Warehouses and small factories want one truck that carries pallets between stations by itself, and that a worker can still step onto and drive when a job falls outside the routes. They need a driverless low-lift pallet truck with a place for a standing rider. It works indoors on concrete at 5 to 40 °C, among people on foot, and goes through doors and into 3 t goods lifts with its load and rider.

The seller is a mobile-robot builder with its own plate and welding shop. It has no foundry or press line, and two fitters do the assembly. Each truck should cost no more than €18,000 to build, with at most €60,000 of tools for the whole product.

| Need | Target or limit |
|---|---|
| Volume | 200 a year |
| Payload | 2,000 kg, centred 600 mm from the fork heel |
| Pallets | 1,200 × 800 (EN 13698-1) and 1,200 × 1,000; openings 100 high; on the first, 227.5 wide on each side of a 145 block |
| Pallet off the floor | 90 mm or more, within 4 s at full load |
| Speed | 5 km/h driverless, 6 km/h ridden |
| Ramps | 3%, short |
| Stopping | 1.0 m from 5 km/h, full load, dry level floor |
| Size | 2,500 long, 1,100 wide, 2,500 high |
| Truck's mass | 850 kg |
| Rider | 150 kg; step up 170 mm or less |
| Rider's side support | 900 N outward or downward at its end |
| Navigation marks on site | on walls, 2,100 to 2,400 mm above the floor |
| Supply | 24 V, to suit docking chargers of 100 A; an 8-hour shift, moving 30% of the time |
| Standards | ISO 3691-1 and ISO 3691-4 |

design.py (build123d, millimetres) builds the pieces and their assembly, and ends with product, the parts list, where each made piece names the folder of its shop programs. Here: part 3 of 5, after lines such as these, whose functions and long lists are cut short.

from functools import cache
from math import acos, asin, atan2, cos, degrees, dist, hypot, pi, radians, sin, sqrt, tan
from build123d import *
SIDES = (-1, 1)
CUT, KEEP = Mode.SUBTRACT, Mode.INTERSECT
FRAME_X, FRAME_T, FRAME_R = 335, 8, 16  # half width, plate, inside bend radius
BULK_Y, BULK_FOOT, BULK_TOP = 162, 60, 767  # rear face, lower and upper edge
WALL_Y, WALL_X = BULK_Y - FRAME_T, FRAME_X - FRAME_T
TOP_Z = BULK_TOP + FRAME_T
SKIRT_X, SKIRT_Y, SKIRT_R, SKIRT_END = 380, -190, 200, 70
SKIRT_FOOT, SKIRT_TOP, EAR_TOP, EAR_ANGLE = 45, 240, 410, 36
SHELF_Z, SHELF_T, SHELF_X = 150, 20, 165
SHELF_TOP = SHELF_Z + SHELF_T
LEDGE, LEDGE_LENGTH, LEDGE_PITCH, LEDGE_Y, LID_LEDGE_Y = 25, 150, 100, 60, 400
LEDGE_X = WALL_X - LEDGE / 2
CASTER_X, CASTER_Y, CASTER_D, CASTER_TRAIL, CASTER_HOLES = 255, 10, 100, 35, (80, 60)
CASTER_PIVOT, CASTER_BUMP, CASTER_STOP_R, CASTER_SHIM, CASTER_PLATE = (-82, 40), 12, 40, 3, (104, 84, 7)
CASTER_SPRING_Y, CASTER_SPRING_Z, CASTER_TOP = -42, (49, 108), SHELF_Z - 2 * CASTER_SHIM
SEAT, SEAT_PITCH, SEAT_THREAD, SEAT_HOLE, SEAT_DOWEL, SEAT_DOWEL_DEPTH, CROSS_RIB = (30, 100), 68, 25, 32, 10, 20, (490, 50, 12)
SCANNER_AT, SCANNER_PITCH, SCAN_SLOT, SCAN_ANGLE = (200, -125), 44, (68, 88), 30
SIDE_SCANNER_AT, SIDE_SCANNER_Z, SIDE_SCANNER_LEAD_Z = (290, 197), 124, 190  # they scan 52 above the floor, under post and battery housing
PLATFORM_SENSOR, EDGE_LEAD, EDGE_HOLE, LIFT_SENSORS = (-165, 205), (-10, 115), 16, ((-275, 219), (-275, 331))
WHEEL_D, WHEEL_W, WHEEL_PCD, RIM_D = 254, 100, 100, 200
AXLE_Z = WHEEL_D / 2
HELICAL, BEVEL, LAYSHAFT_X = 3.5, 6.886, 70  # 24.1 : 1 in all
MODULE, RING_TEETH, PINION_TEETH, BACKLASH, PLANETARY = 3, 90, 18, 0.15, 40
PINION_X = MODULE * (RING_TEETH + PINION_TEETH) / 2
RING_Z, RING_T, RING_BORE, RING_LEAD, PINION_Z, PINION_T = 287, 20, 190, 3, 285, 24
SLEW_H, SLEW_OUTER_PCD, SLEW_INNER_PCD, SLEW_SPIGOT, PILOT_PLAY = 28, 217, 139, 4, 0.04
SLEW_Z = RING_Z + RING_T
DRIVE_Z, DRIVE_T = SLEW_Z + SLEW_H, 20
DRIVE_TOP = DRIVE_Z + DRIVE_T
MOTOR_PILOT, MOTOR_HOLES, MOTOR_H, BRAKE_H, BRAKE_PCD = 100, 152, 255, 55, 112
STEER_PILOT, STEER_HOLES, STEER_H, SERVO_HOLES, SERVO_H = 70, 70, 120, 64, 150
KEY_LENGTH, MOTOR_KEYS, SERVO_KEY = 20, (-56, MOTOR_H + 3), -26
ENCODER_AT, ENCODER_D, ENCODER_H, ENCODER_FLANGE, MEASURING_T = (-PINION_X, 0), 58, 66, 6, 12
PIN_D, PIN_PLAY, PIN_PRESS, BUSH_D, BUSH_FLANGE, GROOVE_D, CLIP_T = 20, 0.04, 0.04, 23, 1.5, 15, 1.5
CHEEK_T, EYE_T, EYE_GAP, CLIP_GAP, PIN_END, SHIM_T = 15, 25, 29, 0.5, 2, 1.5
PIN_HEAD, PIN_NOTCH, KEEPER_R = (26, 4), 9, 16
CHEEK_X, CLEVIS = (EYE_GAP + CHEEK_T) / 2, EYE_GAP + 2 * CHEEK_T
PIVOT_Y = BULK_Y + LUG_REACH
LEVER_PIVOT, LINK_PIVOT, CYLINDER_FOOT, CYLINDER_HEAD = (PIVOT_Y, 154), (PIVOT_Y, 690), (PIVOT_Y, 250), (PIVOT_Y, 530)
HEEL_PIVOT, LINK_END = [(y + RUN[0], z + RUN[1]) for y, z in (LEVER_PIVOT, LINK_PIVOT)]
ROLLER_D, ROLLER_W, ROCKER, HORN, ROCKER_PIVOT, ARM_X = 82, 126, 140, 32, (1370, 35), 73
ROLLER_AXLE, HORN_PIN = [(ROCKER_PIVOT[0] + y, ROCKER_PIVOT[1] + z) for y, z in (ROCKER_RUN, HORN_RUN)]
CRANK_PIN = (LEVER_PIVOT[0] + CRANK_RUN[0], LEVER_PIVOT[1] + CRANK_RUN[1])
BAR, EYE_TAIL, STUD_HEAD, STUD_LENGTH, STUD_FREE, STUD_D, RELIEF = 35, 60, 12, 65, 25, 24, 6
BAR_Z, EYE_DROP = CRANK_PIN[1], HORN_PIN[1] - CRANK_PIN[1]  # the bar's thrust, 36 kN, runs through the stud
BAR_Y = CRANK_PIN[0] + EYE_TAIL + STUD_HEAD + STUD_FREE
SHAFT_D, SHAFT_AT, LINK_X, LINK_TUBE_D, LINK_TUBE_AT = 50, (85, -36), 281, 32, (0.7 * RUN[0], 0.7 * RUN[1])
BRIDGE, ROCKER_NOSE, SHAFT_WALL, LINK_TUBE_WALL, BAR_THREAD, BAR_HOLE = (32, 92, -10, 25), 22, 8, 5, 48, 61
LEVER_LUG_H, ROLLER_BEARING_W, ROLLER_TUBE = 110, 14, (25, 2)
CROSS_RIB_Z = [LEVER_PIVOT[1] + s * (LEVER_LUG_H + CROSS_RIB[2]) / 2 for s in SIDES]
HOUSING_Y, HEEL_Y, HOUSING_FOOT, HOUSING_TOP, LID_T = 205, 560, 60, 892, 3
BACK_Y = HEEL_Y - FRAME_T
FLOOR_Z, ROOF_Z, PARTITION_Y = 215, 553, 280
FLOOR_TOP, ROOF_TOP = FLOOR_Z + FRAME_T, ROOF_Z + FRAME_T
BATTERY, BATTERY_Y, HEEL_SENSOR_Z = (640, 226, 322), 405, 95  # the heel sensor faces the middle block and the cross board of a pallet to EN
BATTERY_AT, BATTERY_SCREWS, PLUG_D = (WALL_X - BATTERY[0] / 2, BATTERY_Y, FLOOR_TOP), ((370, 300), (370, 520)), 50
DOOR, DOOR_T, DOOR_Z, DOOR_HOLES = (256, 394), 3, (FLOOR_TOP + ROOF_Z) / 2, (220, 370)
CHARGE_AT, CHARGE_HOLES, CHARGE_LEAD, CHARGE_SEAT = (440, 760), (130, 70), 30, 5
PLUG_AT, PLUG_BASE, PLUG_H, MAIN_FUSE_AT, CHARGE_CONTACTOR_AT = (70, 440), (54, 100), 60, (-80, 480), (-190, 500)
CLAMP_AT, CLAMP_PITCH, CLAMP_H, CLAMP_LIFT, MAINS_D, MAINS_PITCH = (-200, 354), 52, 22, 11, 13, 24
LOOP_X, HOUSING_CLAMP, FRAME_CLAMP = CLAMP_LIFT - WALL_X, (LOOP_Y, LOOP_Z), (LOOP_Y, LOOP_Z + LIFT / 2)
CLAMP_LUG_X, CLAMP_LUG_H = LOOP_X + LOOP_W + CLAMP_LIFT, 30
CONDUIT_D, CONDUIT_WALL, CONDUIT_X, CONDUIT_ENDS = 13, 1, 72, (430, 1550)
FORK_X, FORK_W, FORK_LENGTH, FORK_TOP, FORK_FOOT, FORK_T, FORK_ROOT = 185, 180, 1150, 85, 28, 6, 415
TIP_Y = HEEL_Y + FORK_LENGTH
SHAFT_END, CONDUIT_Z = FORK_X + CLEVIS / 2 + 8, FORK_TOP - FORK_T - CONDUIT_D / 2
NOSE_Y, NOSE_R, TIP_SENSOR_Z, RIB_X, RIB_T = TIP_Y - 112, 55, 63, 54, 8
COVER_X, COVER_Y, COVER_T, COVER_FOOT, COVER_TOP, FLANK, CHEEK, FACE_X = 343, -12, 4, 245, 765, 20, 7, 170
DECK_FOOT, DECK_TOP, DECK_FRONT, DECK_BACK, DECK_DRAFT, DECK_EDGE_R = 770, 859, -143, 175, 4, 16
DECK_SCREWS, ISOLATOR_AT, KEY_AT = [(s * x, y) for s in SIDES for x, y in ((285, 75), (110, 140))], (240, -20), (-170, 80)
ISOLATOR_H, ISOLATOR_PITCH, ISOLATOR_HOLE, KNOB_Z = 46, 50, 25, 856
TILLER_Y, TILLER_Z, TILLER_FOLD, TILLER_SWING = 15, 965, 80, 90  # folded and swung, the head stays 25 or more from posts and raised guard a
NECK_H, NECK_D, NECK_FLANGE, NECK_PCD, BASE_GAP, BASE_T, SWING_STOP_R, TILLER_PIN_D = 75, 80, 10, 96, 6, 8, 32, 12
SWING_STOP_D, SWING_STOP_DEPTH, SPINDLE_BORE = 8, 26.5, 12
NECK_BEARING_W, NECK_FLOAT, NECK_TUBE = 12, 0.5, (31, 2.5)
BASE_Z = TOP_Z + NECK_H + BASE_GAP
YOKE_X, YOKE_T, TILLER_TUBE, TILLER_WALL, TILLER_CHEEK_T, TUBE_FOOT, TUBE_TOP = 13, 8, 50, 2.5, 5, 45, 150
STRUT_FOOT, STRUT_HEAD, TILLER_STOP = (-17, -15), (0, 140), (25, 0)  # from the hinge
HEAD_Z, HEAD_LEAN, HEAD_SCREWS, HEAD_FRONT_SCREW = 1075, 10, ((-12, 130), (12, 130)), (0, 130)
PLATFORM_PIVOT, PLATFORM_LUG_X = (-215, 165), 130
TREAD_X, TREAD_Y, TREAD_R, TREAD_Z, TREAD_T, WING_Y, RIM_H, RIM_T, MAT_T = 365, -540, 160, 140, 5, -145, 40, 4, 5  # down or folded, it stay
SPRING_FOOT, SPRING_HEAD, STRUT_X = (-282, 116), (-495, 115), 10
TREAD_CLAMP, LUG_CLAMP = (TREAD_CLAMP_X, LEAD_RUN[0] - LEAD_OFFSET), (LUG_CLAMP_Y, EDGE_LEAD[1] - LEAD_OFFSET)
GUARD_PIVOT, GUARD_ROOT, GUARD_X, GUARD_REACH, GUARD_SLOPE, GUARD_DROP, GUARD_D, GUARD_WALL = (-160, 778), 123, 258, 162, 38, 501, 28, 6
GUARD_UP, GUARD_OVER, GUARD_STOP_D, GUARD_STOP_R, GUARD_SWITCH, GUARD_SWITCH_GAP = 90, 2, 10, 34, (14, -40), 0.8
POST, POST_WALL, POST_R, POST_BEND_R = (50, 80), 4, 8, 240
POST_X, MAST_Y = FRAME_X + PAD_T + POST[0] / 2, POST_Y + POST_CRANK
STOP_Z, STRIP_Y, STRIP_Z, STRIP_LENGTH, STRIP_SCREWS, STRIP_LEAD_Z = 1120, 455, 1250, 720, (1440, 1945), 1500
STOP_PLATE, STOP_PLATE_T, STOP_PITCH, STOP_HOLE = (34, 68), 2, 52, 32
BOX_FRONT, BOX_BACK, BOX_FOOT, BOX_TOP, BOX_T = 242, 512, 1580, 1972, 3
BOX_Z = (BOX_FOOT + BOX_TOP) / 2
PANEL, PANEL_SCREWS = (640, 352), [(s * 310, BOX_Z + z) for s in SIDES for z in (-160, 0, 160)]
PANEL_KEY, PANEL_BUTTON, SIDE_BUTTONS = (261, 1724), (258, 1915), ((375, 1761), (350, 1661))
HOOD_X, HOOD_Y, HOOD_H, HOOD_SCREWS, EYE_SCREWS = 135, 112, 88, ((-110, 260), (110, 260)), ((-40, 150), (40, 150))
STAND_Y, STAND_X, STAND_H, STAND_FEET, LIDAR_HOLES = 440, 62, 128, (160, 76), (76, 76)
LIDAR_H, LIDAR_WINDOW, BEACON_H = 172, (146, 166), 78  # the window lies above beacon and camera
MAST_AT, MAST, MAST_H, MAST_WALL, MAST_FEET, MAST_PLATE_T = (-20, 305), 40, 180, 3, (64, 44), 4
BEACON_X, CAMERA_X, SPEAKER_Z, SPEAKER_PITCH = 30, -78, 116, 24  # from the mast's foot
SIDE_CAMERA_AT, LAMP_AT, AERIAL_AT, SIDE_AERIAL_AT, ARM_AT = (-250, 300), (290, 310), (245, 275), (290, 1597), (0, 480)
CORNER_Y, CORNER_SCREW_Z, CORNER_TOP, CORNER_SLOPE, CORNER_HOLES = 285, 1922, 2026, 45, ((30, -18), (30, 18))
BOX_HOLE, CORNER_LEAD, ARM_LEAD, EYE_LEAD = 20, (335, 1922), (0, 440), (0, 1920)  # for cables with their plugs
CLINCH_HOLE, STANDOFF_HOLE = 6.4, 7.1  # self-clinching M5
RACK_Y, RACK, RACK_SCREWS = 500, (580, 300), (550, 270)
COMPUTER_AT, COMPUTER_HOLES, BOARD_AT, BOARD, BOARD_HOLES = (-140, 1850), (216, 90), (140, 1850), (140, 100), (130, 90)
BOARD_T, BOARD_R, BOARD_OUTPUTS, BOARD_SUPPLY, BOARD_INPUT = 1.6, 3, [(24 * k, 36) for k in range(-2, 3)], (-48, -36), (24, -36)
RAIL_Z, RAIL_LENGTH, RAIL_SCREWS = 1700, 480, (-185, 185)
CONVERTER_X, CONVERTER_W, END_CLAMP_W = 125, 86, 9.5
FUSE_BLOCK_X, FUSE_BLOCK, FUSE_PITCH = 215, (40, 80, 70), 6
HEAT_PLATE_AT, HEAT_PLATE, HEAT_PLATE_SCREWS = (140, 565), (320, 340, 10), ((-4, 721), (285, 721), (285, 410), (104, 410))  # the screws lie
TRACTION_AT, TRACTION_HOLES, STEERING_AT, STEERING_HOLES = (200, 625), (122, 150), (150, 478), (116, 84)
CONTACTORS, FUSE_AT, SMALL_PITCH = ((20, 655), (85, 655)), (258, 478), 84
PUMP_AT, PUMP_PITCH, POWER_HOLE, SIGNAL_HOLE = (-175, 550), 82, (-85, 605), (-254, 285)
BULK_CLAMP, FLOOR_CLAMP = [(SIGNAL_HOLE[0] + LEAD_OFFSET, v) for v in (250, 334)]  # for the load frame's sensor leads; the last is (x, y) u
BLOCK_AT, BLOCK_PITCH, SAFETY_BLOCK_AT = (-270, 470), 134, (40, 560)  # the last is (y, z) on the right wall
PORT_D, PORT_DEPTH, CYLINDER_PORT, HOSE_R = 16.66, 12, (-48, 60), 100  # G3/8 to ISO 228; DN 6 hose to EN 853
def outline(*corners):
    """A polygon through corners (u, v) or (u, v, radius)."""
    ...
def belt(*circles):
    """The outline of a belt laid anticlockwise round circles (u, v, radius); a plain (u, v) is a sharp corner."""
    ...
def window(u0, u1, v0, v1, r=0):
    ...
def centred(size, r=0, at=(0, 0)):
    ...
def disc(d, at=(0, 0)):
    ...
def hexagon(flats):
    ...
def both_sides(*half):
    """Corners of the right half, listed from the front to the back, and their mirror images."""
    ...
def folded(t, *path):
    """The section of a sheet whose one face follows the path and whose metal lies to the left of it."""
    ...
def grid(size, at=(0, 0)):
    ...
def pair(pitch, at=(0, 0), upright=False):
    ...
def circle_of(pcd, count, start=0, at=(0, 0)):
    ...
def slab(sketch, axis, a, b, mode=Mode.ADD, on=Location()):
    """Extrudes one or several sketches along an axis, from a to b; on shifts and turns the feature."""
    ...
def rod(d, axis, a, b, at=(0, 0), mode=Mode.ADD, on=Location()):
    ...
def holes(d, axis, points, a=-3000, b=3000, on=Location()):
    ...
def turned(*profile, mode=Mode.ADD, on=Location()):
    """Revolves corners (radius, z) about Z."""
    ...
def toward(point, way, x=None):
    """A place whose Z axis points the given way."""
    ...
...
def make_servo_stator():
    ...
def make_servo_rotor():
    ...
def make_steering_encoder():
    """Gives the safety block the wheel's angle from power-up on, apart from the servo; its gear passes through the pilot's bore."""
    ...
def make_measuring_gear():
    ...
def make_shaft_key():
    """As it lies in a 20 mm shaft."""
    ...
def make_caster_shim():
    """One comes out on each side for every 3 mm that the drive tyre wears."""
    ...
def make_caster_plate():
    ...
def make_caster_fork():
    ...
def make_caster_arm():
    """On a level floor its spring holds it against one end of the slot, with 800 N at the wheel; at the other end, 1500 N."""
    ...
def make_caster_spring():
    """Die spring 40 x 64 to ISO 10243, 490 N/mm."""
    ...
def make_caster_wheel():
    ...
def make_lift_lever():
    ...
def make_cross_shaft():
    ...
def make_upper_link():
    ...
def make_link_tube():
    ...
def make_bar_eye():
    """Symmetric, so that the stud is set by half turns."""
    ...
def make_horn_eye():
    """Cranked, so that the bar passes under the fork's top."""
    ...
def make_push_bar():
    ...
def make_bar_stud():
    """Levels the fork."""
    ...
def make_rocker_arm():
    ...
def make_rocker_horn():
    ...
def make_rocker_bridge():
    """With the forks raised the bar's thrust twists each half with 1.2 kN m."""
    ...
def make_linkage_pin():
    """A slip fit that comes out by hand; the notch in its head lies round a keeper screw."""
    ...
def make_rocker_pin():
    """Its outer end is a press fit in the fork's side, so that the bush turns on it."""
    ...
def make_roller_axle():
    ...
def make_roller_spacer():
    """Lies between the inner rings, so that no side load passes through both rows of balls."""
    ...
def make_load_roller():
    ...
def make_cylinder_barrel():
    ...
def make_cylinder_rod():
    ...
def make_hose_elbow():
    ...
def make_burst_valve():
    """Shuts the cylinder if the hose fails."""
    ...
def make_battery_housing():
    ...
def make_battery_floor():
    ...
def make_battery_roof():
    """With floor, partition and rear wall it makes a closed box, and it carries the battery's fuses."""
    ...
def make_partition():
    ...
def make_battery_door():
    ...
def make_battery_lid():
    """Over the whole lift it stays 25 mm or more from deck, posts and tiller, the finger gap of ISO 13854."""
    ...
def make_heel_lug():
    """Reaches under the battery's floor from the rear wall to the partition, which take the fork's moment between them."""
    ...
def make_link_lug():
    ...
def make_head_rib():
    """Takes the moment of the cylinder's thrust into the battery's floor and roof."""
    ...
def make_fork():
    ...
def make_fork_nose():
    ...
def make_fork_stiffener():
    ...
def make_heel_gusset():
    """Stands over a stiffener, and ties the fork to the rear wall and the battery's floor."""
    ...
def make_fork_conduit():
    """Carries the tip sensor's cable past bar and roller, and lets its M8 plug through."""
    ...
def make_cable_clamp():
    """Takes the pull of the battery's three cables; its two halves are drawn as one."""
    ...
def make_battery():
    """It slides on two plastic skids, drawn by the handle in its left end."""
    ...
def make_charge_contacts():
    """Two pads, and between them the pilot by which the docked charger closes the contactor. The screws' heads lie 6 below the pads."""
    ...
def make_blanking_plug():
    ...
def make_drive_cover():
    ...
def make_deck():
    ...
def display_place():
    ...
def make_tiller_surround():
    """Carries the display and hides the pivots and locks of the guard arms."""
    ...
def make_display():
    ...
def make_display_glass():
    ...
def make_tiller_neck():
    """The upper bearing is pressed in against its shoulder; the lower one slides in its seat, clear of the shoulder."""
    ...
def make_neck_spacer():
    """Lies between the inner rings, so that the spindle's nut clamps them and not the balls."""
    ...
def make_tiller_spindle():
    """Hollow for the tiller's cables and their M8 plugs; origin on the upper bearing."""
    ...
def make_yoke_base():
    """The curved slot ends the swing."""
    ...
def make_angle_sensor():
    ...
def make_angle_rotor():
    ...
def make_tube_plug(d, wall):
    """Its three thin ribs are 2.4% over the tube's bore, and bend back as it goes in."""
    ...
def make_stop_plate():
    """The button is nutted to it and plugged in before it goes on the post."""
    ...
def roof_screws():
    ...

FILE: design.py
def make_obstacle_camera():
    with BuildPart() as p:
        slab(window(-70, 70, -62, 0, 8), "Y", HOOD_Y + 8, HOOD_Y + 60)
        slab([disc(22, (x, -40)) for x in (-42, 0, 42)], "Y", HOOD_Y + 5, HOOD_Y + 8)
        holes(5, "Z", EYE_SCREWS, -10, 0)
    return p.part


def make_lidar_stand():
    t, foot = BOX_T, STAND_FEET[0] / 2 + 12
    with BuildPart() as p:
        slab(folded(t, *both_sides((foot, t), (STAND_X, t, t), (STAND_X, STAND_H, 2 * t))), "Y", -55, 55)
        slab(window(-36, 36, 24, STAND_H - 24, 8), "X", -100, 100, CUT)
        holes(5.5, "Z", grid(STAND_FEET) + grid(LIDAR_HOLES))
        holes(24, "Z", [(0, 0)])
    return p.part


def make_navigation_lidar():
    """It scans through the waist under its cap."""
    low, high = LIDAR_WINDOW
    with BuildPart() as p:
        slab(centred((104, 104), 12), "Z", 0, 80)
        turned((0, 80), (50, 80), (46, 90), (44, low - 2), (41, low), (41, high), (44, high), (44, LIDAR_H, 4), (0, LIDAR_H))
        holes(5, "Z", grid(LIDAR_HOLES), 0, 12)
    return p.part


def make_mast_foot():
    with BuildPart() as p:
        slab(centred((MAST_FEET[0] + 18, MAST_FEET[1] + 18), 6), "Z", 0, MAST_PLATE_T)
        holes(5, "Z", grid(MAST_FEET))
        holes(31, "Z", [(0, 0)])
    return p.part


def make_camera_mast():
    with BuildPart() as p:
        slab(centred((MAST, MAST), 2 * MAST_WALL), "Z", MAST_PLATE_T, MAST_PLATE_T + MAST_H)
        slab(centred([MAST - 2 * MAST_WALL] * 2, MAST_WALL), "Z", 0, 2 * MAST_H, CUT)
        holes(5.5, "X", pair(SPEAKER_PITCH, (0, SPEAKER_Z), upright=True), -MAST, 0)
        holes(11, "X", pair(SPEAKER_PITCH, (0, SPEAKER_Z), upright=True), 0, MAST)
        holes(8, "X", [(0, SPEAKER_Z)], -MAST, 0)
    return p.part


def make_mast_head():
    with BuildPart() as p:
        slab(window(CAMERA_X - 58, BEACON_X + 36, -34, 34, 12), "Z", 0, MAST_PLATE_T)
        holes(5.5, "Z", pair(60, (CAMERA_X, 0)) + pair(44, (BEACON_X, 0), upright=True))
        holes(22, "Z", [(0, 0)])
    return p.part


def make_beacon_base():
    with BuildPart() as p:
        turned((0, 0), (34, 0), (34, 20), (31, 20), (31, 24), (31.5, 24), (30, 28), (0, 28))  # the dome snaps over the bead
        holes(5, "Z", pair(44, upright=True), 0, 12)
    return p.part


def make_beacon_dome():
    with BuildPart() as p:
        turned((0, 28), (30, 28), (31.5, 24), (31, 24), (31, 20), (34, 20), (33, BEACON_H, 20), (0, BEACON_H))
    return p.part


def make_top_camera():
    with BuildPart() as p:
        slab(window(-56, 56, 0, 58, 8), "Y", -26, 26)
        slab([disc(30, at) for at in pair(56, (0, 29))], "Y", -31, -26)
        holes(5, "Z", pair(60), 0, 12)
    return p.part


def make_speaker():
    with BuildPart() as p:
        turned((0, 0), (18, 0), (27, 22), (27, 64, 3), (22, 64), (8, 44), (0, 44))
        holes(5, "Z", pair(SPEAKER_PITCH), 0, 14)
    return p.part


def make_side_camera():
    aim = toward((14, 0, 118), (-0.82, -0.35, 0.45))
    with BuildPart() as p:
        turned((0, 0), (33, 0), (33, 5), (17, 5), (17, 50), (24, 60), (24, 85), (0, 85))
        turned((0, -62), (44, -62, 20), (48, 30, 12), (26, 48), (26, 92), (32, 96), (32, 128), (27, 128), (25, 116), (0, 116), on=aim)
        holes(5.5, "Z", pair(50, upright=True), 0, 5)
    return p.part


def make_lamp_base():
    with BuildPart() as p:
        turned((0, -14), (11, -14), (11, 0), (30, 0), (30, 40), (0, 40))
    return p.part


def lamp_tier(foot, top, r=0):
    with BuildPart() as p:
        turned((0, foot), (30, foot), (30, top, r), (0, top))
    return p.part


def make_top_aerial():
    with BuildPart() as p:
        turned((0, -12), (6, -12), (6, 0), (9, 0), (9, 14), (6.5, 18), (4.5, 186, 4), (0, 186))
    return p.part


def make_side_aerial():
    """Origin on the wall; the whip stands along Y."""
    with BuildPart() as p:
        turned((0, -12), (6, -12), (6, 0), (9, 0), (9, 10), (6, 12), (6, 48, 3), (0, 48))
        turned((0, 0), (5.5, 0), (5, 80, 4), (0, 80), on=Pos(0, 0, 40) * Rot(-90, 0, 0))
    return p.part


def corner_place(side):
    """The middle of the sloping seat of a corner bracket."""
    return Pos(side * FRAME_X, CORNER_Y, 0) * Rot(0, 0, 90 - side * 90) * corner_seat()


def corner_seat():
    return Pos(0, 0, CORNER_TOP) * Rot(0, CORNER_SLOPE, 0) * Pos(62, 0, 0)


def make_corner_bracket():
    slope = radians(CORNER_SLOPE)
    with BuildPart() as p:
        slab(folded(BOX_T, (104 * cos(slope), CORNER_TOP - 104 * sin(slope)), (0, CORNER_TOP, 2 * BOX_T + 2), (0, CORNER_SCREW_Z - 14)), "Y", -32, 32)
        holes(5.5, "X", pair(36, (0, CORNER_SCREW_Z)), 0, BOX_T)
        holes(CLINCH_HOLE, "Z", CORNER_HOLES, -BOX_T, 0, corner_seat())
    return p.part


def make_corner_scanner():
    with BuildPart() as p:
        slab(centred((92, 60), 14), "Z", 0, 22)
        turned((0, 22), (27, 22), (24, 40, 6), (0, 40), on=Pos(-12, 0, 0))
        holes(5.5, "Z", CORNER_HOLES)
    return p.part


ARM_JOINTS = [(0, 0, -50), (-62, 0, -190), (48, 0, -200), (104, 0, -246)]


def make_camera_arm():
    """Three rods with ball joints, locked by one knob."""
    with BuildPart() as p:
        slab(centred((62, 40), 5), "Z", -6, 0)
        slab(centred((30, 40), 5), "Z", -50, -6)
        for a, b in zip(ARM_JOINTS, ARM_JOINTS[1:]):
            rod(11, "Z", 0, dist(a, b), on=toward(a, Vector(b) - Vector(a)))
        for (x, y, z), d in zip(ARM_JOINTS, (22, 28, 16)):
            rod(d, "Y", -12, 12, (x, z))
        rod(6, "Z", 0, 8, on=pallet_camera_place())
        holes(5.5, "Z", pair(44), -6, 0)
    return p.part


def pallet_camera_place():
    return toward(ARM_JOINTS[3], Vector(ARM_JOINTS[3]) - Vector(ARM_JOINTS[2]), (0, 1, 0))


def make_pallet_camera():
    with BuildPart() as p:
        slab(window(-16, 16, -52, 14, 5), "Z", 0, 44)
        rod(22, "X", 16, 22, (-22, 22))
        holes(6, "Z", [(0, 0)], 0, 10)
    return p.part


# Electrics and hydraulics. A unit stands on z = 0.

def plate_screws():
    return grid(COMPUTER_HOLES, COMPUTER_AT) + [(x, RAIL_Z) for x in RAIL_SCREWS]


def make_mounting_plate():
    shifted = lambda points: [(x, z - BOX_Z) for x, z in points]
    with BuildPart() as p:
        slab(centred(RACK, 6), "Y", -BOX_T, 0)
        holes(5.5, "Y", grid(RACK_SCREWS))
        holes(CLINCH_HOLE, "Y", shifted(plate_screws()))
        holes(3, "Y", shifted(grid(BOARD_HOLES, BOARD_AT)))
    return p.part


def make_interface_board():
    with BuildPart() as p:
        slab(centred(BOARD, BOARD_R), "Z", 0, BOARD_T)
        holes(3.2, "Z", grid(BOARD_HOLES))
    return p.part


def make_heat_plate():
    w, h, t = HEAT_PLATE
    shifted = lambda points: [(x - HEAT_PLATE_AT[0], z - HEAT_PLATE_AT[1]) for x, z in points]
    with BuildPart() as p:
        slab(centred((w, h), 8), "Y", -t, 0)
        holes(9, "Y", shifted(HEAT_PLATE_SCREWS))
        holes(6, "Y", shifted(unit_screws()))
    return p.part


def unit_screws():
    return grid(TRACTION_HOLES, TRACTION_AT) + grid(STEERING_HOLES, STEERING_AT) + [p for at in (*CONTACTORS, FUSE_AT) for p in pair(SMALL_PITCH, at, upright=True)]


def flanged_unit(base, t, body, h, screws, d, studs=(), socket=None, fins=0):
    with BuildPart() as p:
        slab(centred(base, 5), "Z", 0, t)
        slab(centred(body, 6), "Z", t, h)
        if studs:
            slab([disc(16, at) for at in studs], "Z", h, h + 14)
        if socket:
            slab(window(*socket, 3), "Z", h, h + 10)
        if fins:
            slab([centred((5, body[1] + 2), 0, (12 * k - 6 * (fins - 1), 0)) for k in range(fins)], "Z", h - 12, h, CUT)
        holes(d, "Z", screws)
    return p.part


def make_traction_controller():
    return flanged_unit((140, 168), 11, (104, 164), 55, grid(TRACTION_HOLES), 6.6, [(-30, 60), (30, 60), (-34, 15), (0, 15), (34, 15)], (-25, 25, -70, -42))


def make_steering_controller():
    return flanged_unit((132, 100), 11, (100, 96), 42, grid(STEERING_HOLES), 6.6, [(-30, 28), (30, 28)], (-30, 30, -38, -14))


def make_contactor():
    return flanged_unit((56, 100), 11, (56, 64), 55, pair(SMALL_PITCH, upright=True), 6.6, pair(36, upright=True))


def make_fuse_holder():
    return flanged_unit((64, 100), 11, (64, 66), 28, pair(SMALL_PITCH, upright=True), 6.6, grid((32, 44)))


def make_main_fuse():
    return flanged_unit((76, 100), 11, (76, 66), 28, pair(SMALL_PITCH, upright=True), 6.6, [(20, 22), *pair(44, (-20, 0), upright=True)])


def make_battery_plug():
    return flanged_unit(PLUG_BASE, 12, (PLUG_BASE[0], 66), PLUG_H, pair(SMALL_PITCH, upright=True), 6.6)


def make_sensor_block():
    return flanged_unit((56, 150), 12, (56, 116), 30, pair(BLOCK_PITCH, upright=True), 6.6)


def make_computer():
    return flanged_unit((230, 120), 3, (200, 120), 66, grid(COMPUTER_HOLES), 5.5, fins=14)


def make_power_pack():
    """Motor above, manifold with pump and valves in the middle, tank below; origin on the manifold's rear face."""
    middle = (0, -59)
    with BuildPart() as p:
        slab(window(-57, 57, -116, 0, 3), "Z", -30, 30)
        turned((0, 30), (56, 30), (56, 170), (50, 176), (50, 190, 6), (0, 190), on=Pos(*middle))
        turned((0, -30), (0, -165), (56, -165, 12), (56, -30), on=Pos(*middle))
        rod(34, "Y", -160, -116, (25, 0))  # lowering solenoid
        rod(22, "Y", -135, -116, (-28, 0))  # relief valve
        rod(22, "X", -65, -57, (middle[1], 0))  # flow regulator behind the lowering valve: the forks sink at 56 mm/s whatever they carry
        holes(PORT_D, "Y", [(0, 0)], -PORT_DEPTH - 2, 0)
        rod(30, "Y", -140, -112, (0, 140))  # start contactor
        holes(10, "Y", pair(PUMP_PITCH), -20, 0)
    return p.part


def make_din_rail():
    """Top-hat rail 35 x 7.5 to EN 60715."""
    with BuildPart() as p:
        slab(outline(*both_sides((13.5, 0), (13.5, 6.5), (17.5, 6.5), (17.5, 7.5), (12.5, 7.5), (12.5, 1))), "X", -RAIL_LENGTH / 2, RAIL_LENGTH / 2)
        holes(5.5, "Z", [(x, 0) for x in RAIL_SCREWS])
    return p.part


def rail_unit(w, h, d):
    with BuildPart() as p:
        slab(outline(*both_sides((h / 2, 4), (h / 2, d - 20), (h / 2 - 16, d - 20), (h / 2 - 16, d, 2))), "X", -w / 2, w / 2)
        slab(outline(*both_sides((16.9, 3), (16.9, 6.45), (17.55, 6.45), (17.55, 7.5))), "X", -w, w, CUT)
    return p.part


def make_low_scanner():
    with BuildPart() as p:
        slab(centred((60, 60), 8), "Z", 0, 50)
        turned((0, 50), (27, 50), (24, 86, 5), (0, 86))
        holes(5, "Z", pair(SCANNER_PITCH, upright=True), 0, 12)
    return p.part


def make_photo_sensor():
    """M18 x 1 barrel; it looks along +Z from z = 0."""
    with BuildPart() as p:
        turned((0, -62), (6, -62), (6, -50), (9, -50), (9, 0), (0, 0))
    return p.part


def make_proximity_switch(length):
    """M8 x 1 barrel; it looks along -Z from z = 0."""
    with BuildPart() as p:
        rod(8, "Z", 0, length)
    return p.part


def panel_device(*head):
    """A device for a 22 mm panel hole, with the profile of its head."""
    with BuildPart() as p:
        turned((0, -34), (9.5, -34), (9.5, -14), (11, -14), (11, 0), *head)
    return p.part


def make_stop_button():
    return panel_device((15, 0), (15, 10), (9, 10), (9, 16), (20, 16), (20, 24, 3), (0, 29))


def make_push_button():
    return panel_device((14.5, 0), (14.5, 7, 2), (11, 7), (11, 9, 1), (0, 9))


def make_key_switch():
    with BuildPart() as p:
        add(panel_device((14.5, 0), (14.5, 10, 2), (0, 10)))
        slab(belt((0, 28, 12), (-4, 10), (4, 10)), "Y", -1.2, 1.2)
    return p.part


def make_isolator():
    """Hangs under the top plate with its studs downward, so that the deck comes off without it; origin on the plate's underside."""
    top = KNOB_Z - BULK_TOP
    with BuildPart() as p:
        slab(centred((70, 60), 5), "Z", -ISOLATOR_H, 0)
        slab([disc(16, at) for at in pair(32, (0, 18))], "Z", -ISOLATOR_H - 21, -ISOLATOR_H)
        turned((0, 0), (6, 0), (6, top), (5, top), (5, top + 12), (0, top + 12))
        holes(6, "Z", pair(ISOLATOR_PITCH), -10, 0)
    return p.part


def make_isolator_knob():
    with BuildPart() as p:
        turned((5, 0), (10, 0), (12, 7), (27, 8), (27, 17, 4), (0, 22), (0, 14), (5, 14))
    return p.part


# Standard parts

def make_screw(kind, d, length):
    """ISO4762 cap, ISO7380 button, ISO10642 countersunk or ISO4017 hexagon head."""
    r, key = d / 2, {3: 2.5, 4: 3, 5: 4, 6: 5, 8: 6, 10: 8, 12: 10}[d]
    shank = [(0, -length), (r - 0.1 * d, -length), (r, 0.1 * d - length)]
    with BuildPart() as p:
        if kind == "ISO4762":
            head = {3: 5.5, 4: 7, 5: 8.5, 6: 10, 8: 13, 10: 16, 12: 18}[d] / 2
            turned(*shank, (r, 0), (head, 0), (head, 0.9 * d), (head - 0.1 * d, d), (0, d))
            slab(hexagon(key), "Z", 0.45 * d, d, CUT)
        elif kind == "ISO7380":
            head, h = {4: 7.6, 5: 9.5, 6: 10.5, 8: 14, 10: 17.5}[d] / 2, 0.55 * d
            turned(*shank, (r, 0), (head, 0), (head, 0.15 * h), (0.88 * head, 0.45 * h), (0.42 * head, h), (0, h))
            slab(hexagon(0.6 * d), "Z", 0.3 * h, h, CUT)
        elif kind == "ISO10642":
            turned(*shank, (r, -0.62 * d), (1.12 * d, 0), (0, 0))
            slab(hexagon(key - 1), "Z", -0.44 * d, 0, CUT)
        else:
            turned(*shank, (r, 0), (0, 0))
            slab(hexagon({8: 13, 10: 16, 12: 18}[d]), "Z", 0, {8: 5.3, 10: 6.4, 12: 7.5}[d])
    return p.part


def make_nut(d, flats, h, collar=0):
    with BuildPart() as p:
        slab(hexagon(flats), "Z", 0, h)
        if collar:
            turned((0, h), (0.47 * flats, h), (0.4 * flats, h + collar), (0, h + collar))
        holes(d, "Z", [(0, 0)])
    return p.part


def make_clinch_nut():
    with BuildPart() as p:
        turned((2.5, -0.9), (CLINCH_HOLE / 2, -0.9), (CLINCH_HOLE / 2, 0), (4.35, 0), (4.35, 2), (2.5, 2))
    return p.part


def make_ring(bore, d, h):
    return tube(d, (d - bore) / 2, 0, h)


def make_dowel(d, length):
    with BuildPart() as p:
        rod(d, "Z", 0, length)
        chamfer(p.edges().filter_by(GeomType.CIRCLE), 0.1 * d)
    return p.part


def make_e_clip(groove, d, t):
    """It opens toward +X."""
    with BuildPart() as p:
        rod(d, "Z", 0, t)
        holes(groove, "Z", [(0, 0)])
        slab(outline((0, -0.46 * groove), (d, -0.5 * groove), (d, 0.5 * groove), (0, 0.46 * groove)), "Z", 0, t, CUT)
    return p.part


def make_grommet(d, grip, wall, lip):
    """Snaps into a hole of diameter d, through a wall from z = 0 to -grip."""
    r = d / 2
    with BuildPart() as p:
        turned((r - wall, -grip - 3), (r - wall / 3, -grip - 3), (r + 0.5, -grip), (r, -grip), (r, 0), (r + lip, 0), (r + lip, 2, 1), (r - wall, 2))
    return p.part


def make_spindle_bush():
    with BuildPart() as p:
        turned((4.75, -8), (6.02, -8), (6.02, 0), (7.8, 0), (7.8, 4, 1), (4.75, 4))
    return p.part


def make_flanged_bush(bore, d):
    with BuildPart() as p:
        turned((bore / 2, -CHEEK_T), (d / 2, -CHEEK_T), (d / 2, 0), (bore / 2 + 5, 0), (bore / 2 + 5, BUSH_FLANGE), (bore / 2, BUSH_FLANGE))
    return p.part


def make_spacer(d, flats, h, stud):
    """Hexagon spacer, with a stud below and a tapped hole above."""
    with BuildPart() as p:
        slab(hexagon(flats), "Z", 0, h)
        rod(d, "Z", -stud, 0)
        holes(d, "Z", [(0, 0)], h - min(h - 1, 2.5 * d), h)
    return p.part


def make_shoulder_screw(shank, head, thread):
    """ISO 7379; shank, head and thread are (diameter, length); origin on the shoulder."""
    (d, length), top = shank, shank[1] + head[1]
    with BuildPart() as p:
        turned((0, -thread[1]), (thread[0] / 2, -thread[1]), (thread[0] / 2, 0), (d / 2, 0), (d / 2, length), (head[0] / 2, length), (head[0] / 2, top), (0, top))
        slab(hexagon(d / 2), "Z", top - 0.4 * d, top, CUT)
    return p.part


def make_set_screw(d, length):
    with BuildPart() as p:
        turned((0, -length), (0.4 * d, -length), (d / 2, 0.1 * d - length), (d / 2, 0), (0, 0))
        slab(hexagon(d / 2), "Z", -d / 2, 0, CUT)
    return p.part


if __name__ == "__main__":
    X, Y, Z = Vector(1, 0, 0), Vector(0, 1, 0), Vector(0, 0, 1)
    screw = cache(make_screw)
    cap, button, hex_bolt = [lambda d, length, kind=kind: screw(kind, d, length) for kind in ("ISO4762", "ISO7380", "ISO4017")]

    def copies(piece, places):
        return [place * piece for place in places]

    def on_x(x, points, way=1):
        return [toward((x, y, z), X * way) for y, z in points]

    def on_y(y, points, way=-1):
        return [toward((x, y, z), Y * way, X) for x, z in points]

    def on_z(z, points, way=1):
        return [toward((x, y, z), Z * way, X) for x, y in points]

    def on_sides(x, points, way=1):
        """On both sides of the truck, pointing outward, or inward if way is -1."""
        return [place for s in SIDES for place in on_x(s * x, points, s * way)]

    def within(place, places):
        return [place * p for p in places]

    def spread(x, *offsets):
        return [s * x + o for s in SIDES for o in offsets or [0]]

    def between(a, b):
        """At a, pointing to b; both are (y, z) on the centre plane."""
        return toward((0, *a), (0, b[0] - a[0], b[1] - a[1]), X)

    def from_hinge(point):
        return TILLER_Y + point[0], TILLER_Z + point[1]

    def flipped(z):
        return [Pos(0, 0, z) * Rot(0, 180, 0), Pos(0, 0, z)]

    cheeks, forks, guard = (-CHEEK_X, CHEEK_X), spread(FORK_X), Pos(0, *GUARD_PIVOT)
    wheel, steering, hinge, neck_top = Pos(0, 0, AXLE_Z), Pos(PINION_X, 0, DRIVE_TOP), Pos(0, TILLER_Y, TILLER_Z), TOP_Z + NECK_H
    servo, brake = steering * Pos(0, 0, STEER_H) * Rot(0, 0, 45), Pos(0, 0, DRIVE_TOP + MOTOR_H)
    scanners, casters, mast = pair(2 * SCANNER_AT[0], (0, SCANNER_AT[1])), [Pos(x, y, 0) for x, y in seat_points()], Pos(*MAST_AT, BOX_TOP)
    mast_top, stand = mast * Pos(0, 0, 2 * MAST_PLATE_T + MAST_H), Pos(0, STAND_Y, BOX_TOP)
    panel_y, rack_y, units_y, cheek_x = BOX_FRONT - BOX_T, RACK_Y - BOX_T, WALL_Y - HEAT_PLATE[2], (TILLER_TUBE - TILLER_CHEEK_T) / 2 - TILLER_WALL
    strips = [toward((s * (POST_X + POST[0] / 2), STRIP_Y, STRIP_Z), X * s, Y * s) for s in SIDES]
    strut_foot, strut_head = from_hinge(STRUT_FOOT), from_hinge(STRUT_HEAD)
    charge, isolator, safety_block = toward((-FRAME_X, *CHARGE_AT), -X, Y), Pos(*ISOLATOR_AT, BULK_TOP), toward((WALL_X, *SAFETY_BLOCK_AT), -X, Y)
    pump_port, cylinder_port = toward((PUMP_AT[0], WALL_Y, PUMP_AT[1]), Y, -Z), toward((CYLINDER_PORT[0], PIVOT_Y, CYLINDER_FOOT[1] + CYLINDER_PORT[1]), -X, Z)
    post_stops, side_scanners = [on_crank(s * POST_X) * Pos(0, 0, STOP_PLATE_T) for s in SIDES], pair(2 * SIDE_SCANNER_AT[0], (0, SIDE_SCANNER_AT[1]))
    (lock, guard_switch), encoder = [(GUARD_PIVOT[0] + y, GUARD_PIVOT[1] + z) for y, z in (lock_at(), GUARD_SWITCH)], Pos(*ENCODER_AT, DRIVE_TOP)
    lead_clamps = [toward((*TREAD_CLAMP, TREAD_Z - TREAD_T), -Z, Y), toward((STRUT_X, *LUG_CLAMP), -X, Z)]
    triple_clamps = [toward((*FLOOR_CLAMP, FLOOR_Z), -Z, -X), toward((BULK_CLAMP[0], BULK_Y, BULK_CLAMP[1]), Y, -X)]
    cable_clamps = [Pos(*CLAMP_AT, ROOF_TOP), toward((-WALL_X, *HOUSING_CLAMP), X, Y), toward((CLAMP_LUG_X, *FRAME_CLAMP), -X, Y)]

    # Every clevis of the linkage: its middle, and the side on which the pin's head lies
    clevises = [*[(s * FORK_X, LEVER_PIVOT, s) for s in SIDES], *[(s * FORK_X, HEEL_PIVOT, -s) for s in SIDES], *[(s * FORK_X, CRANK_PIN, -s) for s in SIDES],
                *[(s * FORK_X, HORN_PIN, s) for s in SIDES], *[(s * LINK_X, LINK_PIVOT, -s) for s in SIDES], *[(s * LINK_X, LINK_END, s) for s in SIDES],
                (0, CYLINDER_FOOT, 1), (0, CYLINDER_HEAD, 1), *[(s * PLATFORM_LUG_X, PLATFORM_PIVOT, s) for s in SIDES]]
    clip_from = [Y, Y, -Z, -Z, -Z, -Z, Z, Z, Z, Z, Z, Z, Y, Z, Z, Z]
    keeper_at = [Y, Y, -Y, -Y, -Y, -Y, Y, Y, -Y, -Y, Y, Y, -Y, -Y, -Z, -Z]
    pins, clips = [[toward((x + s * CLEVIS / 2, *at), X * s, way) for (x, at, s), way in zip(clevises, ways)] for ways in (keeper_at, [-way for way in clip_from])]
    locating = (2, 4, 5, 6, 7, 8, 10, 12, 16)  # shims picked at assembly leave 0.5 beside these eyes, the rockers and the clips; the other eyes float in their gaps
    rocker_pins = [toward((x + s * FORK_W / 2, *ROCKER_PIVOT), X * s, Z) for x in forks for s in SIDES]
    roller_ends = [toward((x + s * ROLLER_W / 2, *ROLLER_AXLE), X * s) for x in forks for s in SIDES]
    tiller_pin, neck_seats = toward((TILLER_TUBE / 2 - TILLER_WALL, TILLER_Y, TILLER_Z), X, Z), on_z(TOP_Z, [(0, TILLER_Y)]) + on_z(neck_top - NECK_BEARING_W, [(0, TILLER_Y)])
    rib_gap = FORK_W / 2 - RIB_X
    sensors = [*on_y(WALL_Y + 50, LIFT_SENSORS, 1), *on_y(SKIRT_Y, [PLATFORM_SENSOR]), *on_y(HEEL_Y, [(0, HEEL_SENSOR_Z)], 1), *on_y(TIP_Y - 1, [(x, TIP_SENSOR_Z) for x in forks], 1)]
    sensor_nuts = [*on_y(BULK_Y, LIFT_SENSORS, 1), *on_y(SKIRT_Y + FRAME_T, [PLATFORM_SENSOR], 1), *on_y(BACK_Y, [(0, HEEL_SENSOR_Z)]),
                   *on_y(TIP_Y - NOSE_R + sqrt((NOSE_R - FORK_T) ** 2 - 24 ** 2 / 3), [(x, TIP_SENSOR_Z) for x in forks])]
    cover_screws = cover_screw_places() + on_z(DECK_TOP, DECK_SCREWS)
    box_grommets = [*on_x(-FRAME_X, [CORNER_LEAD], -1), *on_x(FRAME_X, [CORNER_LEAD]), *on_z(BOX_TOP, [(0, STAND_Y)]), *on_z(BOX_FOOT, [ARM_LEAD], -1), *on_y(panel_y, [EYE_LEAD])]
    clinch_nuts = [*on_z(BOX_TOP - BOX_T, roof_screws(), -1), *on_z(BOX_FOOT + BOX_T, pair(44, ARM_AT)), *on_sides(FRAME_X - BOX_T, pair(36, (CORNER_Y, CORNER_SCREW_Z)), -1),
                   *on_y(BOX_FRONT + BOX_T, PANEL_SCREWS, 1), *[p for s in SIDES for p in within(corner_place(s), on_z(-BOX_T, CORNER_HOLES, -1))],
                   *on_y(RACK_Y, plate_screws(), 1), *within(hinge, on_y(TILLER_TUBE / 2 - TILLER_WALL, HEAD_SCREWS) + on_y(TILLER_WALL - TILLER_TUBE / 2, [HEAD_FRONT_SCREW], 1))]
    key, lamp = Pos(*KEY_AT, DECK_TOP), Pos(*LAMP_AT, BOX_TOP)
    panel_key, panel_button = on_y(panel_y, [PANEL_KEY, PANEL_BUTTON])
    side_stop, side_button = on_x(FRAME_X, SIDE_BUTTONS)
    rail_units = on_y(rack_y, [(x, RAIL_Z) for x in (-115, -15, 45, CONVERTER_X, FUSE_BLOCK_X)])

    assembly = Compound(children=[
        make_bulkhead(),  # Bulkhead-1
        make_skirt(),  # Skirt-1
        *copies(make_caster_shelf(), flipped(SHELF_Z + SHELF_T / 2)),  # Caster shelf
        *copies(make_scanner_shelf(), flipped(SIDE_SCANNER_Z + FRAME_T / 2)),  # Scanner shelf
        *copies(make_ear_cap(), flipped(EAR_TOP - FRAME_T / 2)),  # Ear cap
        *copies(make_ledge(), [Pos(x, y, z - LEDGE / 2) for y, z in ((LEDGE_Y, BULK_TOP), (LID_LEDGE_Y, HOUSING_TOP)) for x in spread(LEDGE_X)]),  # Ledge
        *copies(make_lever_lug(), [Pos(x, *LEVER_PIVOT) for x in forks]),  # Lever lug
        *copies(make_frame_lug(), [Pos(x, *LINK_PIVOT) for x in spread(LINK_X, *cheeks)]),  # Frame lug
        *copies(make_cross_rib(), [Pos(0, BULK_Y, z) for z in CROSS_RIB_Z]),  # Cross rib
        *copies(make_foot_lug(), [Pos(x, *CYLINDER_FOOT) for x in cheeks]),  # Foot lug
        *copies(make_platform_lug(), [Pos(x, *PLATFORM_PIVOT) for x in spread(PLATFORM_LUG_X)]),  # Platform lug
        Pos(STRUT_X + FRAME_T / 2, *SPRING_FOOT) * make_spring_lug(),  # Spring lug-1
        Pos(CLAMP_LUG_X, *FRAME_CLAMP) * make_clamp_lug(),  # Clamp lug-1
        Pos(0, 0, BULK_TOP) * make_top_plate(),  # Top plate-1
        *copies(button(10, 25), on_z(TOP_Z, grid((2 * LEDGE_X, LEDGE_PITCH), (0, LEDGE_Y))) + on_z(HOUSING_TOP + LID_T, grid((2 * LEDGE_X, LEDGE_PITCH), (0, LID_LEDGE_Y)))),  # Ledge screw
        *copies(make_caster_shim(), [c * Pos(0, 0, CASTER_TOP + k * CASTER_SHIM) for k in (1, 0) for c in casters]),  # Caster shim
        *copies(make_caster_plate(), casters),  # Caster plate
        *copies(make_caster_fork(), casters),  # Caster fork
        *copies(make_caster_arm(), casters),  # Caster arm

        *copies(make_caster_spring(), [c * Pos(0, CASTER_SPRING_Y, CASTER_SPRING_Z[0]) for c in casters]),  # Caster spring
        *copies(make_caster_wheel(), [c * Pos(0, CASTER_TRAIL, CASTER_D / 2) for c in casters]),  # Caster wheel
        *copies(cap(10, 30), [p for c in casters for p in within(c, on_z(CASTER_TOP - CASTER_PLATE[2], grid(CASTER_HOLES), -1))]),  # Caster screw
        *copies(make_low_scanner(), on_z(SHELF_Z, scanners, -1) + on_z(SIDE_SCANNER_Z, side_scanners, -1)),  # Low scanner
        *copies(cap(5, 30), on_z(SHELF_TOP, [p for at in scanners for p in pair(SCANNER_PITCH, at, upright=True)])),  # Scanner screw
        *copies(cap(5, 16), on_z(SIDE_SCANNER_Z + FRAME_T, [p for at in side_scanners for p in pair(SCANNER_PITCH, at, upright=True)])),  # Side scanner screw
        *copies(make_photo_sensor(), sensors),  # Photo sensor
        *copies(make_nut(18, 24, 4), sensor_nuts),  # Sensor nut
        *copies(make_drive_seat(), on_z(DRIVE_Z, seat_points())),  # Drive seat
        *copies(make_dowel(SEAT_DOWEL, 30), on_z(DRIVE_Z - 16, seat_points())),  # Seat dowel
        Pos(0, 0, DRIVE_Z) * make_drive_plate(),  # Drive plate-1
        *copies(cap(12, 40), on_z(DRIVE_TOP, seat_points(SEAT_PITCH))),  # Seat screw
        encoder * make_steering_encoder(),  # Steering encoder-1
        encoder * Rot(0, 0, 180 / PINION_TEETH) * make_measuring_gear(),  # Measuring gear-1
        *copies(cap(8, 18), within(encoder, on_z(ENCODER_FLANGE, grid((STEER_HOLES, STEER_HOLES))))),  # Encoder bolt
        Pos(0, 0, SLEW_Z) * make_slewing_inner_ring(),  # Slewing inner ring-1
        Pos(0, 0, SLEW_Z) * make_slewing_outer_ring(),  # Slewing outer ring-1
        *copies(screw("ISO10642", 8, 35), on_z(DRIVE_TOP, circle_of(SLEW_INNER_PCD, 6))),  # Inner ring screw
        *copies(cap(8, 50), on_z(SLEW_Z + 17, circle_of(SLEW_OUTER_PCD, 6, 30))),  # Outer ring screw
        Pos(0, 0, RING_Z) * make_ring_gear(),  # Ring gear-1
        wheel * make_gearbox_housing(),  # Gearbox housing-1
        wheel * make_gearbox_output(),  # Gearbox output-1
        wheel * Pos(LAYSHAFT_X, 0, 0) * make_gearbox_layshaft(),  # Gearbox layshaft-1
        wheel * make_gearbox_input(),  # Gearbox input-1
        wheel * make_wheel_rim(),  # Wheel rim-1
        wheel * make_drive_tyre(),  # Drive tyre-1
        *copies(hex_bolt(10, 25), within(wheel, on_x(-22, circle_of(WHEEL_PCD, 5, 90), -1))),  # Wheel bolt
        Pos(0, 0, DRIVE_TOP) * make_traction_stator(),  # Traction stator-1
        Pos(0, 0, DRIVE_TOP) * make_traction_rotor(),  # Traction rotor-1
        *copies(cap(10, 30), on_z(DRIVE_TOP + 14, grid((MOTOR_HOLES, MOTOR_HOLES)))),  # Motor screw
        brake * make_brake_magnet(),  # Brake magnet-1
        brake * make_brake_disc(),  # Brake disc-1
        *copies(cap(6, 65), within(brake, on_z(BRAKE_H, circle_of(BRAKE_PCD, 3)))),  # Brake screw
        brake * Pos(0, 0, BRAKE_H) * make_motor_encoder(),  # Motor encoder-1
        *copies(cap(4, 10), within(brake, on_z(BRAKE_H + 3, pair(64)))),  # Encoder screw
        steering * make_steering_gearbox(),  # Steering gearbox-1
        steering * Rot(0, 0, 180 / PINION_TEETH) * make_steering_output(),  # Steering output-1
        steering * Rot(0, 0, 45) * make_steering_sun(),  # Steering sun-1
        *copies(cap(8, 25), within(steering, on_z(12, grid((STEER_HOLES, STEER_HOLES))))),  # Steering screw
        servo * make_servo_stator(),  # Servo stator-1
        servo * make_servo_rotor(),  # Servo rotor-1
        *copies(cap(6, 20), within(servo, on_z(10, grid((SERVO_HOLES, SERVO_HOLES))))),  # Servo screw
        Pos(PINION_X, 0, PINION_Z) * Rot(0, 0, 180 / PINION_TEETH) * make_steering_pinion(),  # Steering pinion-1
        *copies(make_shaft_key(), [Pos(PINION_X, 0, PINION_Z + 2.5) * Rot(0, 0, 180 / PINION_TEETH), servo * Pos(-0.5, 0, SERVO_KEY), *[Pos(0, 0, DRIVE_TOP + z) for z in MOTOR_KEYS]]),  # Shaft key
        Pos(PINION_X, 0, PINION_Z - 2) * make_ring(6.6, 24, 2),  # Pinion washer-1
        toward((PINION_X, 0, PINION_Z - 2), -Z) * cap(6, 16),  # Pinion screw-1
        *copies(make_lift_lever(), [Pos(x, *LEVER_PIVOT) for x in spread(FORK_X, *cheeks)]),  # Lift lever
        Pos(0, *LEVER_PIVOT) * Pos(0, *SHAFT_AT) * make_cross_shaft(),  # Cross shaft-1
        *copies(make_tube_plug(SHAFT_D, SHAFT_WALL), within(Pos(0, *LEVER_PIVOT), on_sides(SHAFT_END, [SHAFT_AT]))),  # Shaft plug
        *copies(make_upper_link(), [Pos(x, *LINK_PIVOT) for x in spread(LINK_X)]),  # Upper link
        Pos(0, *LINK_PIVOT) * Pos(0, *LINK_TUBE_AT) * make_link_tube(),  # Link tube-1
        *copies(make_linkage_pin(), pins),  # Linkage pin
        *copies(make_e_clip(GROOVE_D, 29, CLIP_T), [p * Pos(0, 0, -CLEVIS - PIN_END - 0.05 - CLIP_T) for p in clips]),  # Pin clip
        *copies(make_ring(PIN_D, 28, SHIM_T), [p * Pos(0, 0, -CLEVIS - SHIM_T) for p in pins]),  # Clip shim
        *copies(cap(5, 10), [p * Pos(KEEPER_R, 0, 0) for p in pins]),  # Keeper screw
        *copies(make_ring(PIN_D, 28, SHIM_T), [toward((x + s * EYE_GAP / 2, *at), -X * s) for k in locating for x, at, _ in [clevises[k - 1]] for s in SIDES]),  # Pivot shim
        *copies(make_ring(PIN_D, BUSH_D, EYE_T), [toward((x - EYE_T / 2, *at), X) for x, at, _ in clevises if at not in (CYLINDER_FOOT, CYLINDER_HEAD)]),  # Pivot bush
        Pos(0, *CYLINDER_FOOT) * make_cylinder_barrel(),  # Cylinder barrel-1
        Pos(0, *CYLINDER_FOOT) * make_cylinder_rod(),  # Cylinder rod-1
        cylinder_port * make_burst_valve(),  # Burst valve-1
        *copies(make_bar_eye(), [Pos(x, *CRANK_PIN) for x in forks]),  # Bar eye
        *copies(make_horn_eye(), [Pos(x, *HORN_PIN) for x in forks]),  # Horn eye
        *copies(make_push_bar(), [Pos(x, BAR_Y, BAR_Z) for x in forks]),  # Push bar
        *copies(make_bar_stud(), on_y(CRANK_PIN[0] + EYE_TAIL, [(x, BAR_Z) for x in forks], 1)),  # Bar stud
        *copies(make_nut(STUD_D, 36, 12), on_y(BAR_Y, [(x, BAR_Z) for x in forks])),  # Bar nut
        *copies(make_rocker_arm(), [Pos(x, *ROCKER_PIVOT) for x in spread(FORK_X, -ARM_X, ARM_X)]),  # Rocker arm
        *copies(make_rocker_horn(), [Pos(x, *ROCKER_PIVOT) for x in spread(FORK_X, *cheeks)]),  # Rocker horn
        *copies(make_rocker_bridge(), [Pos(x, *ROCKER_PIVOT) * Pos(0, sum(BRIDGE[:2]) / 2, sum(BRIDGE[2:]) / 2) for x in forks]),  # Rocker bridge
        *copies(make_flanged_bush(PIN_D, BUSH_D), [p * Pos(0, 0, ARM_X + (CHEEK_T - FORK_W) / 2) for p in rocker_pins]),  # Rocker bush
        *copies(make_ring(PIN_D, 28, SHIM_T), [p * Pos(0, 0, -FORK_T - SHIM_T) for p in rocker_pins]),  # Rocker shim
        *copies(make_rocker_pin(), rocker_pins),  # Rocker pin
        *copies(make_e_clip(GROOVE_D, 29, CLIP_T), [p * Pos(0, 0, -z) for p in rocker_pins for z in (rib_gap - RIB_T / 2 - CLIP_GAP - 0.05, rib_gap + RIB_T / 2 + CLIP_GAP + 0.05 + CLIP_T)]),  # Rocker clip
        *copies(make_load_roller(), [toward((x, *ROLLER_AXLE), X) for x in forks]),  # Load roller
        *copies(make_ring(28.7, 47, ROLLER_BEARING_W), [p * Pos(0, 0, -ROLLER_BEARING_W) for p in roller_ends]),  # Roller outer ring
        *copies(make_ring(20, 28.6, ROLLER_BEARING_W), [p * Pos(0, 0, -ROLLER_BEARING_W) for p in roller_ends]),  # Roller inner ring
        *copies(make_roller_spacer(), [toward((x + ROLLER_BEARING_W - ROLLER_W / 2, *ROLLER_AXLE), X) for x in forks]),  # Roller spacer
        *copies(make_ring(PIN_D, 28, 2), roller_ends),  # Roller washer
        *copies(make_roller_axle(), [toward((x + ARM_X + CHEEK_T / 2, *ROLLER_AXLE), X) for x in forks]),  # Roller axle
        *copies(make_set_screw(6, 12), on_y(ROLLER_AXLE[0] + PIN_D / 2 + 12, [(x, ROLLER_AXLE[1]) for x in spread(FORK_X, -ARM_X, ARM_X)], 1)),  # Axle set screw
        make_battery_housing(),  # Battery housing-1
        Pos(0, 0, FLOOR_Z) * make_battery_floor(),  # Battery floor-1
        Pos(0, 0, ROOF_Z) * make_battery_roof(),  # Battery roof-1
        Pos(0, PARTITION_Y, 0) * make_partition(),  # Partition-1
        make_battery_lid(),  # Battery lid-1
        Pos(-FRAME_X, 0, 0) * make_battery_door(),  # Battery door-1
        *copies(button(6, 10), on_x(-FRAME_X - DOOR_T, door_screws(), -1)),  # Door screw
        *copies(make_heel_lug(), [Pos(x, *HEEL_PIVOT) for x in forks]),  # Heel lug
        *copies(make_link_lug(), [Pos(x, *LINK_END) for x in spread(LINK_X, *cheeks)]),  # Link lug
        *copies(make_head_rib(), [Pos(x, *CYLINDER_HEAD) for x in cheeks]),  # Head rib
        *copies(make_fork(), [Pos(x, 0, 0) for x in forks]),  # Fork
        *copies(make_fork_nose(), [Pos(x, 0, 0) for x in forks]),  # Fork nose
        *copies(make_fork_stiffener(), [Pos(x, *ROCKER_PIVOT) for x in spread(FORK_X, -RIB_X, RIB_X)]),  # Fork stiffener
        *copies(make_heel_gusset(), [Pos(x, 0, 0) for x in spread(FORK_X, -RIB_X, RIB_X)]),  # Heel gusset
        *copies(make_fork_conduit(), [Pos(x, 0, CONDUIT_Z) for x in spread(FORK_X - CONDUIT_X)]),  # Fork conduit
        *copies(make_cable_clamp(), cable_clamps),  # Cable clamp
        *copies(cap(5, 30), [p for clamp in cable_clamps for p in within(clamp, on_z(CLAMP_H, pair(CLAMP_PITCH)))]),  # Clamp screw
        Pos(*BATTERY_AT) * make_battery(),  # Battery-1
        *copies(button(10, 25), on_x(FRAME_X, BATTERY_SCREWS)),  # Battery bolt
        Pos(*PLUG_AT, FLOOR_TOP + BATTERY[2]) * make_battery_plug(),  # Battery plug-1
        Pos(*MAIN_FUSE_AT, ROOF_TOP) * make_main_fuse(),  # Main fuse-1
        Pos(*CHARGE_CONTACTOR_AT, ROOF_TOP) * Rot(0, 0, 90) * make_contactor(),  # Charge contactor-1
        *copies(cap(6, 18), on_z(ROOF_TOP + 11, roof_unit_screws())),  # Roof screw
        *copies(cap(6, 20), on_z(FLOOR_TOP + BATTERY[2] + 12, pair(SMALL_PITCH, PLUG_AT, upright=True))),  # Plug screw
        on_x(-WALL_X, [CHARGE_AT])[0] * make_grommet(CHARGE_LEAD, FRAME_T, 2, 3),  # Charge grommet-1
        charge * make_charge_contacts(),  # Charge contacts-1
        *copies(cap(6, 12), within(charge, on_z(CHARGE_SEAT, grid(CHARGE_HOLES)))),  # Contact screw
        *copies(make_blanking_plug(), on_sides(FRAME_X, [LINK_END])),  # Blanking plug
        toward((*HEAT_PLATE_AT[:1], WALL_Y, HEAT_PLATE_AT[1]), Z, X) * make_heat_plate(),  # Heat plate-1
        *copies(cap(8, 18), on_y(units_y, HEAT_PLATE_SCREWS)),  # Heat plate screw
        on_y(units_y, [TRACTION_AT])[0] * make_traction_controller(),  # Traction controller-1
        on_y(units_y, [STEERING_AT])[0] * make_steering_controller(),  # Steering controller-1
        *copies(make_contactor(), on_y(units_y, CONTACTORS)),  # Contactor
        on_y(units_y, [FUSE_AT])[0] * make_fuse_holder(),  # Fuse holder-1
        on_y(WALL_Y, [BLOCK_AT])[0] * make_sensor_block(),  # Sensor block-1
        safety_block * make_sensor_block(),  # Safety block-1
        *copies(cap(6, 20), on_y(units_y - 11, unit_screws()) + on_y(WALL_Y - 12, pair(BLOCK_PITCH, BLOCK_AT, upright=True)) + within(safety_block, on_z(12, pair(BLOCK_PITCH, upright=True)))),  # Unit screw
        Pos(PUMP_AT[0], WALL_Y, PUMP_AT[1]) * make_power_pack(),  # Power pack-1
        *copies(hex_bolt(10, 25), on_y(BULK_Y, pair(PUMP_PITCH, PUMP_AT), 1)),  # Pump bolt
        pump_port * make_hose_elbow(),  # Hose elbow-1
        make_drive_cover(),  # Drive cover-1
        *copies(make_ring(6.4, 18, 1.6), cover_screws),  # Cover washer
        *copies(button(6, 12), [place * Pos(0, 0, 1.6) for place in cover_screws]),  # Cover screw
        make_deck(),  # Deck-1
        *copies(make_spacer(6, 10, DECK_TOP - COVER_T - TOP_Z, 8), on_z(TOP_Z, DECK_SCREWS)),  # Deck spacer
        make_tiller_surround(),  # Tiller surround-1
        *copies(button(5, 12), surround_screws()),  # Surround screw
        display_place() * make_display(),  # Display-1
        display_place() * make_display_glass(),  # Display glass-1
        isolator * make_isolator(),  # Isolator-1
        *copies(button(6, 16), on_z(TOP_Z, pair(ISOLATOR_PITCH, ISOLATOR_AT))),  # Isolator screw
        on_slope(*ISOLATOR_AT) * make_grommet(ISOLATOR_HOLE, COVER_T, 3, 22),  # Isolator collar-1
        Pos(*ISOLATOR_AT, KNOB_Z) * make_isolator_knob(),  # Isolator knob-1
        *copies(make_key_switch(), [key, panel_key * Rot(0, 0, 90)]),  # Key switch
        *copies(make_push_button(), [panel_button, side_button]),  # Push button
        *copies(make_stop_button(), [*post_stops, side_stop]),  # Stop button
        *copies(make_stop_plate(), [on_crank(s * POST_X) for s in SIDES]),  # Stop plate
        *copies(button(4, 8), [p for stop in post_stops for p in within(stop, on_z(0, pair(STOP_PITCH, upright=True)))]),  # Stop screw
        *copies(make_ring(22, 29, 6), [key * Pos(0, 0, -COVER_T - 6), *[p * Pos(0, 0, -BOX_T - 6) for p in (panel_key, panel_button, side_button, side_stop, lamp)],
                                       *[p * Pos(0, 0, -STOP_PLATE_T - 6) for p in post_stops]]),  # Panel nut
        Pos(0, TILLER_Y, TOP_Z) * make_tiller_neck(),  # Tiller neck-1
        *copies(cap(8, 18), on_z(TOP_Z + NECK_FLANGE, circle_of(NECK_PCD, 4, 45, (0, TILLER_Y)))),  # Neck screw
        *copies(make_ring(32.1, 47, NECK_BEARING_W), neck_seats),  # Neck outer ring
        *copies(make_ring(25, 32, NECK_BEARING_W), neck_seats),  # Neck inner ring
        Pos(0, TILLER_Y, TOP_Z + NECK_BEARING_W) * make_neck_spacer(),  # Neck spacer-1
        Pos(0, TILLER_Y + SWING_STOP_R, neck_top - SWING_STOP_DEPTH) * make_dowel(SWING_STOP_D, 40),  # Swing stop-1
        Pos(0, TILLER_Y, neck_top) * make_tiller_spindle(),  # Tiller spindle-1
        Pos(0, TILLER_Y, TOP_Z - 2) * make_ring(20, 28, 2),  # Spindle shim-1
        *copies(make_spindle_bush(), on_z(TOP_Z - 49.5, [(0, TILLER_Y)], -1) + on_z(BASE_Z + BASE_T - 3, [(0, TILLER_Y)])),  # Spindle bush
        Pos(0, TILLER_Y, TOP_Z - 12) * make_nut(20, 30, 10),  # Spindle nut-1
        Pos(0, TILLER_Y, BULK_TOP) * make_angle_sensor(),  # Angle sensor-1
        Pos(0, TILLER_Y, BULK_TOP) * make_angle_rotor(),  # Angle rotor-1
        toward((12, TILLER_Y, BULK_TOP - 37), X) * make_set_screw(4, 4),  # Rotor set screw-1
        *copies(cap(5, 10), on_z(BULK_TOP - 4, pair(NECK_PCD, (0, TILLER_Y)), -1)),  # Sensor screw
        Pos(0, TILLER_Y, BASE_Z) * make_yoke_base(),  # Yoke base-1
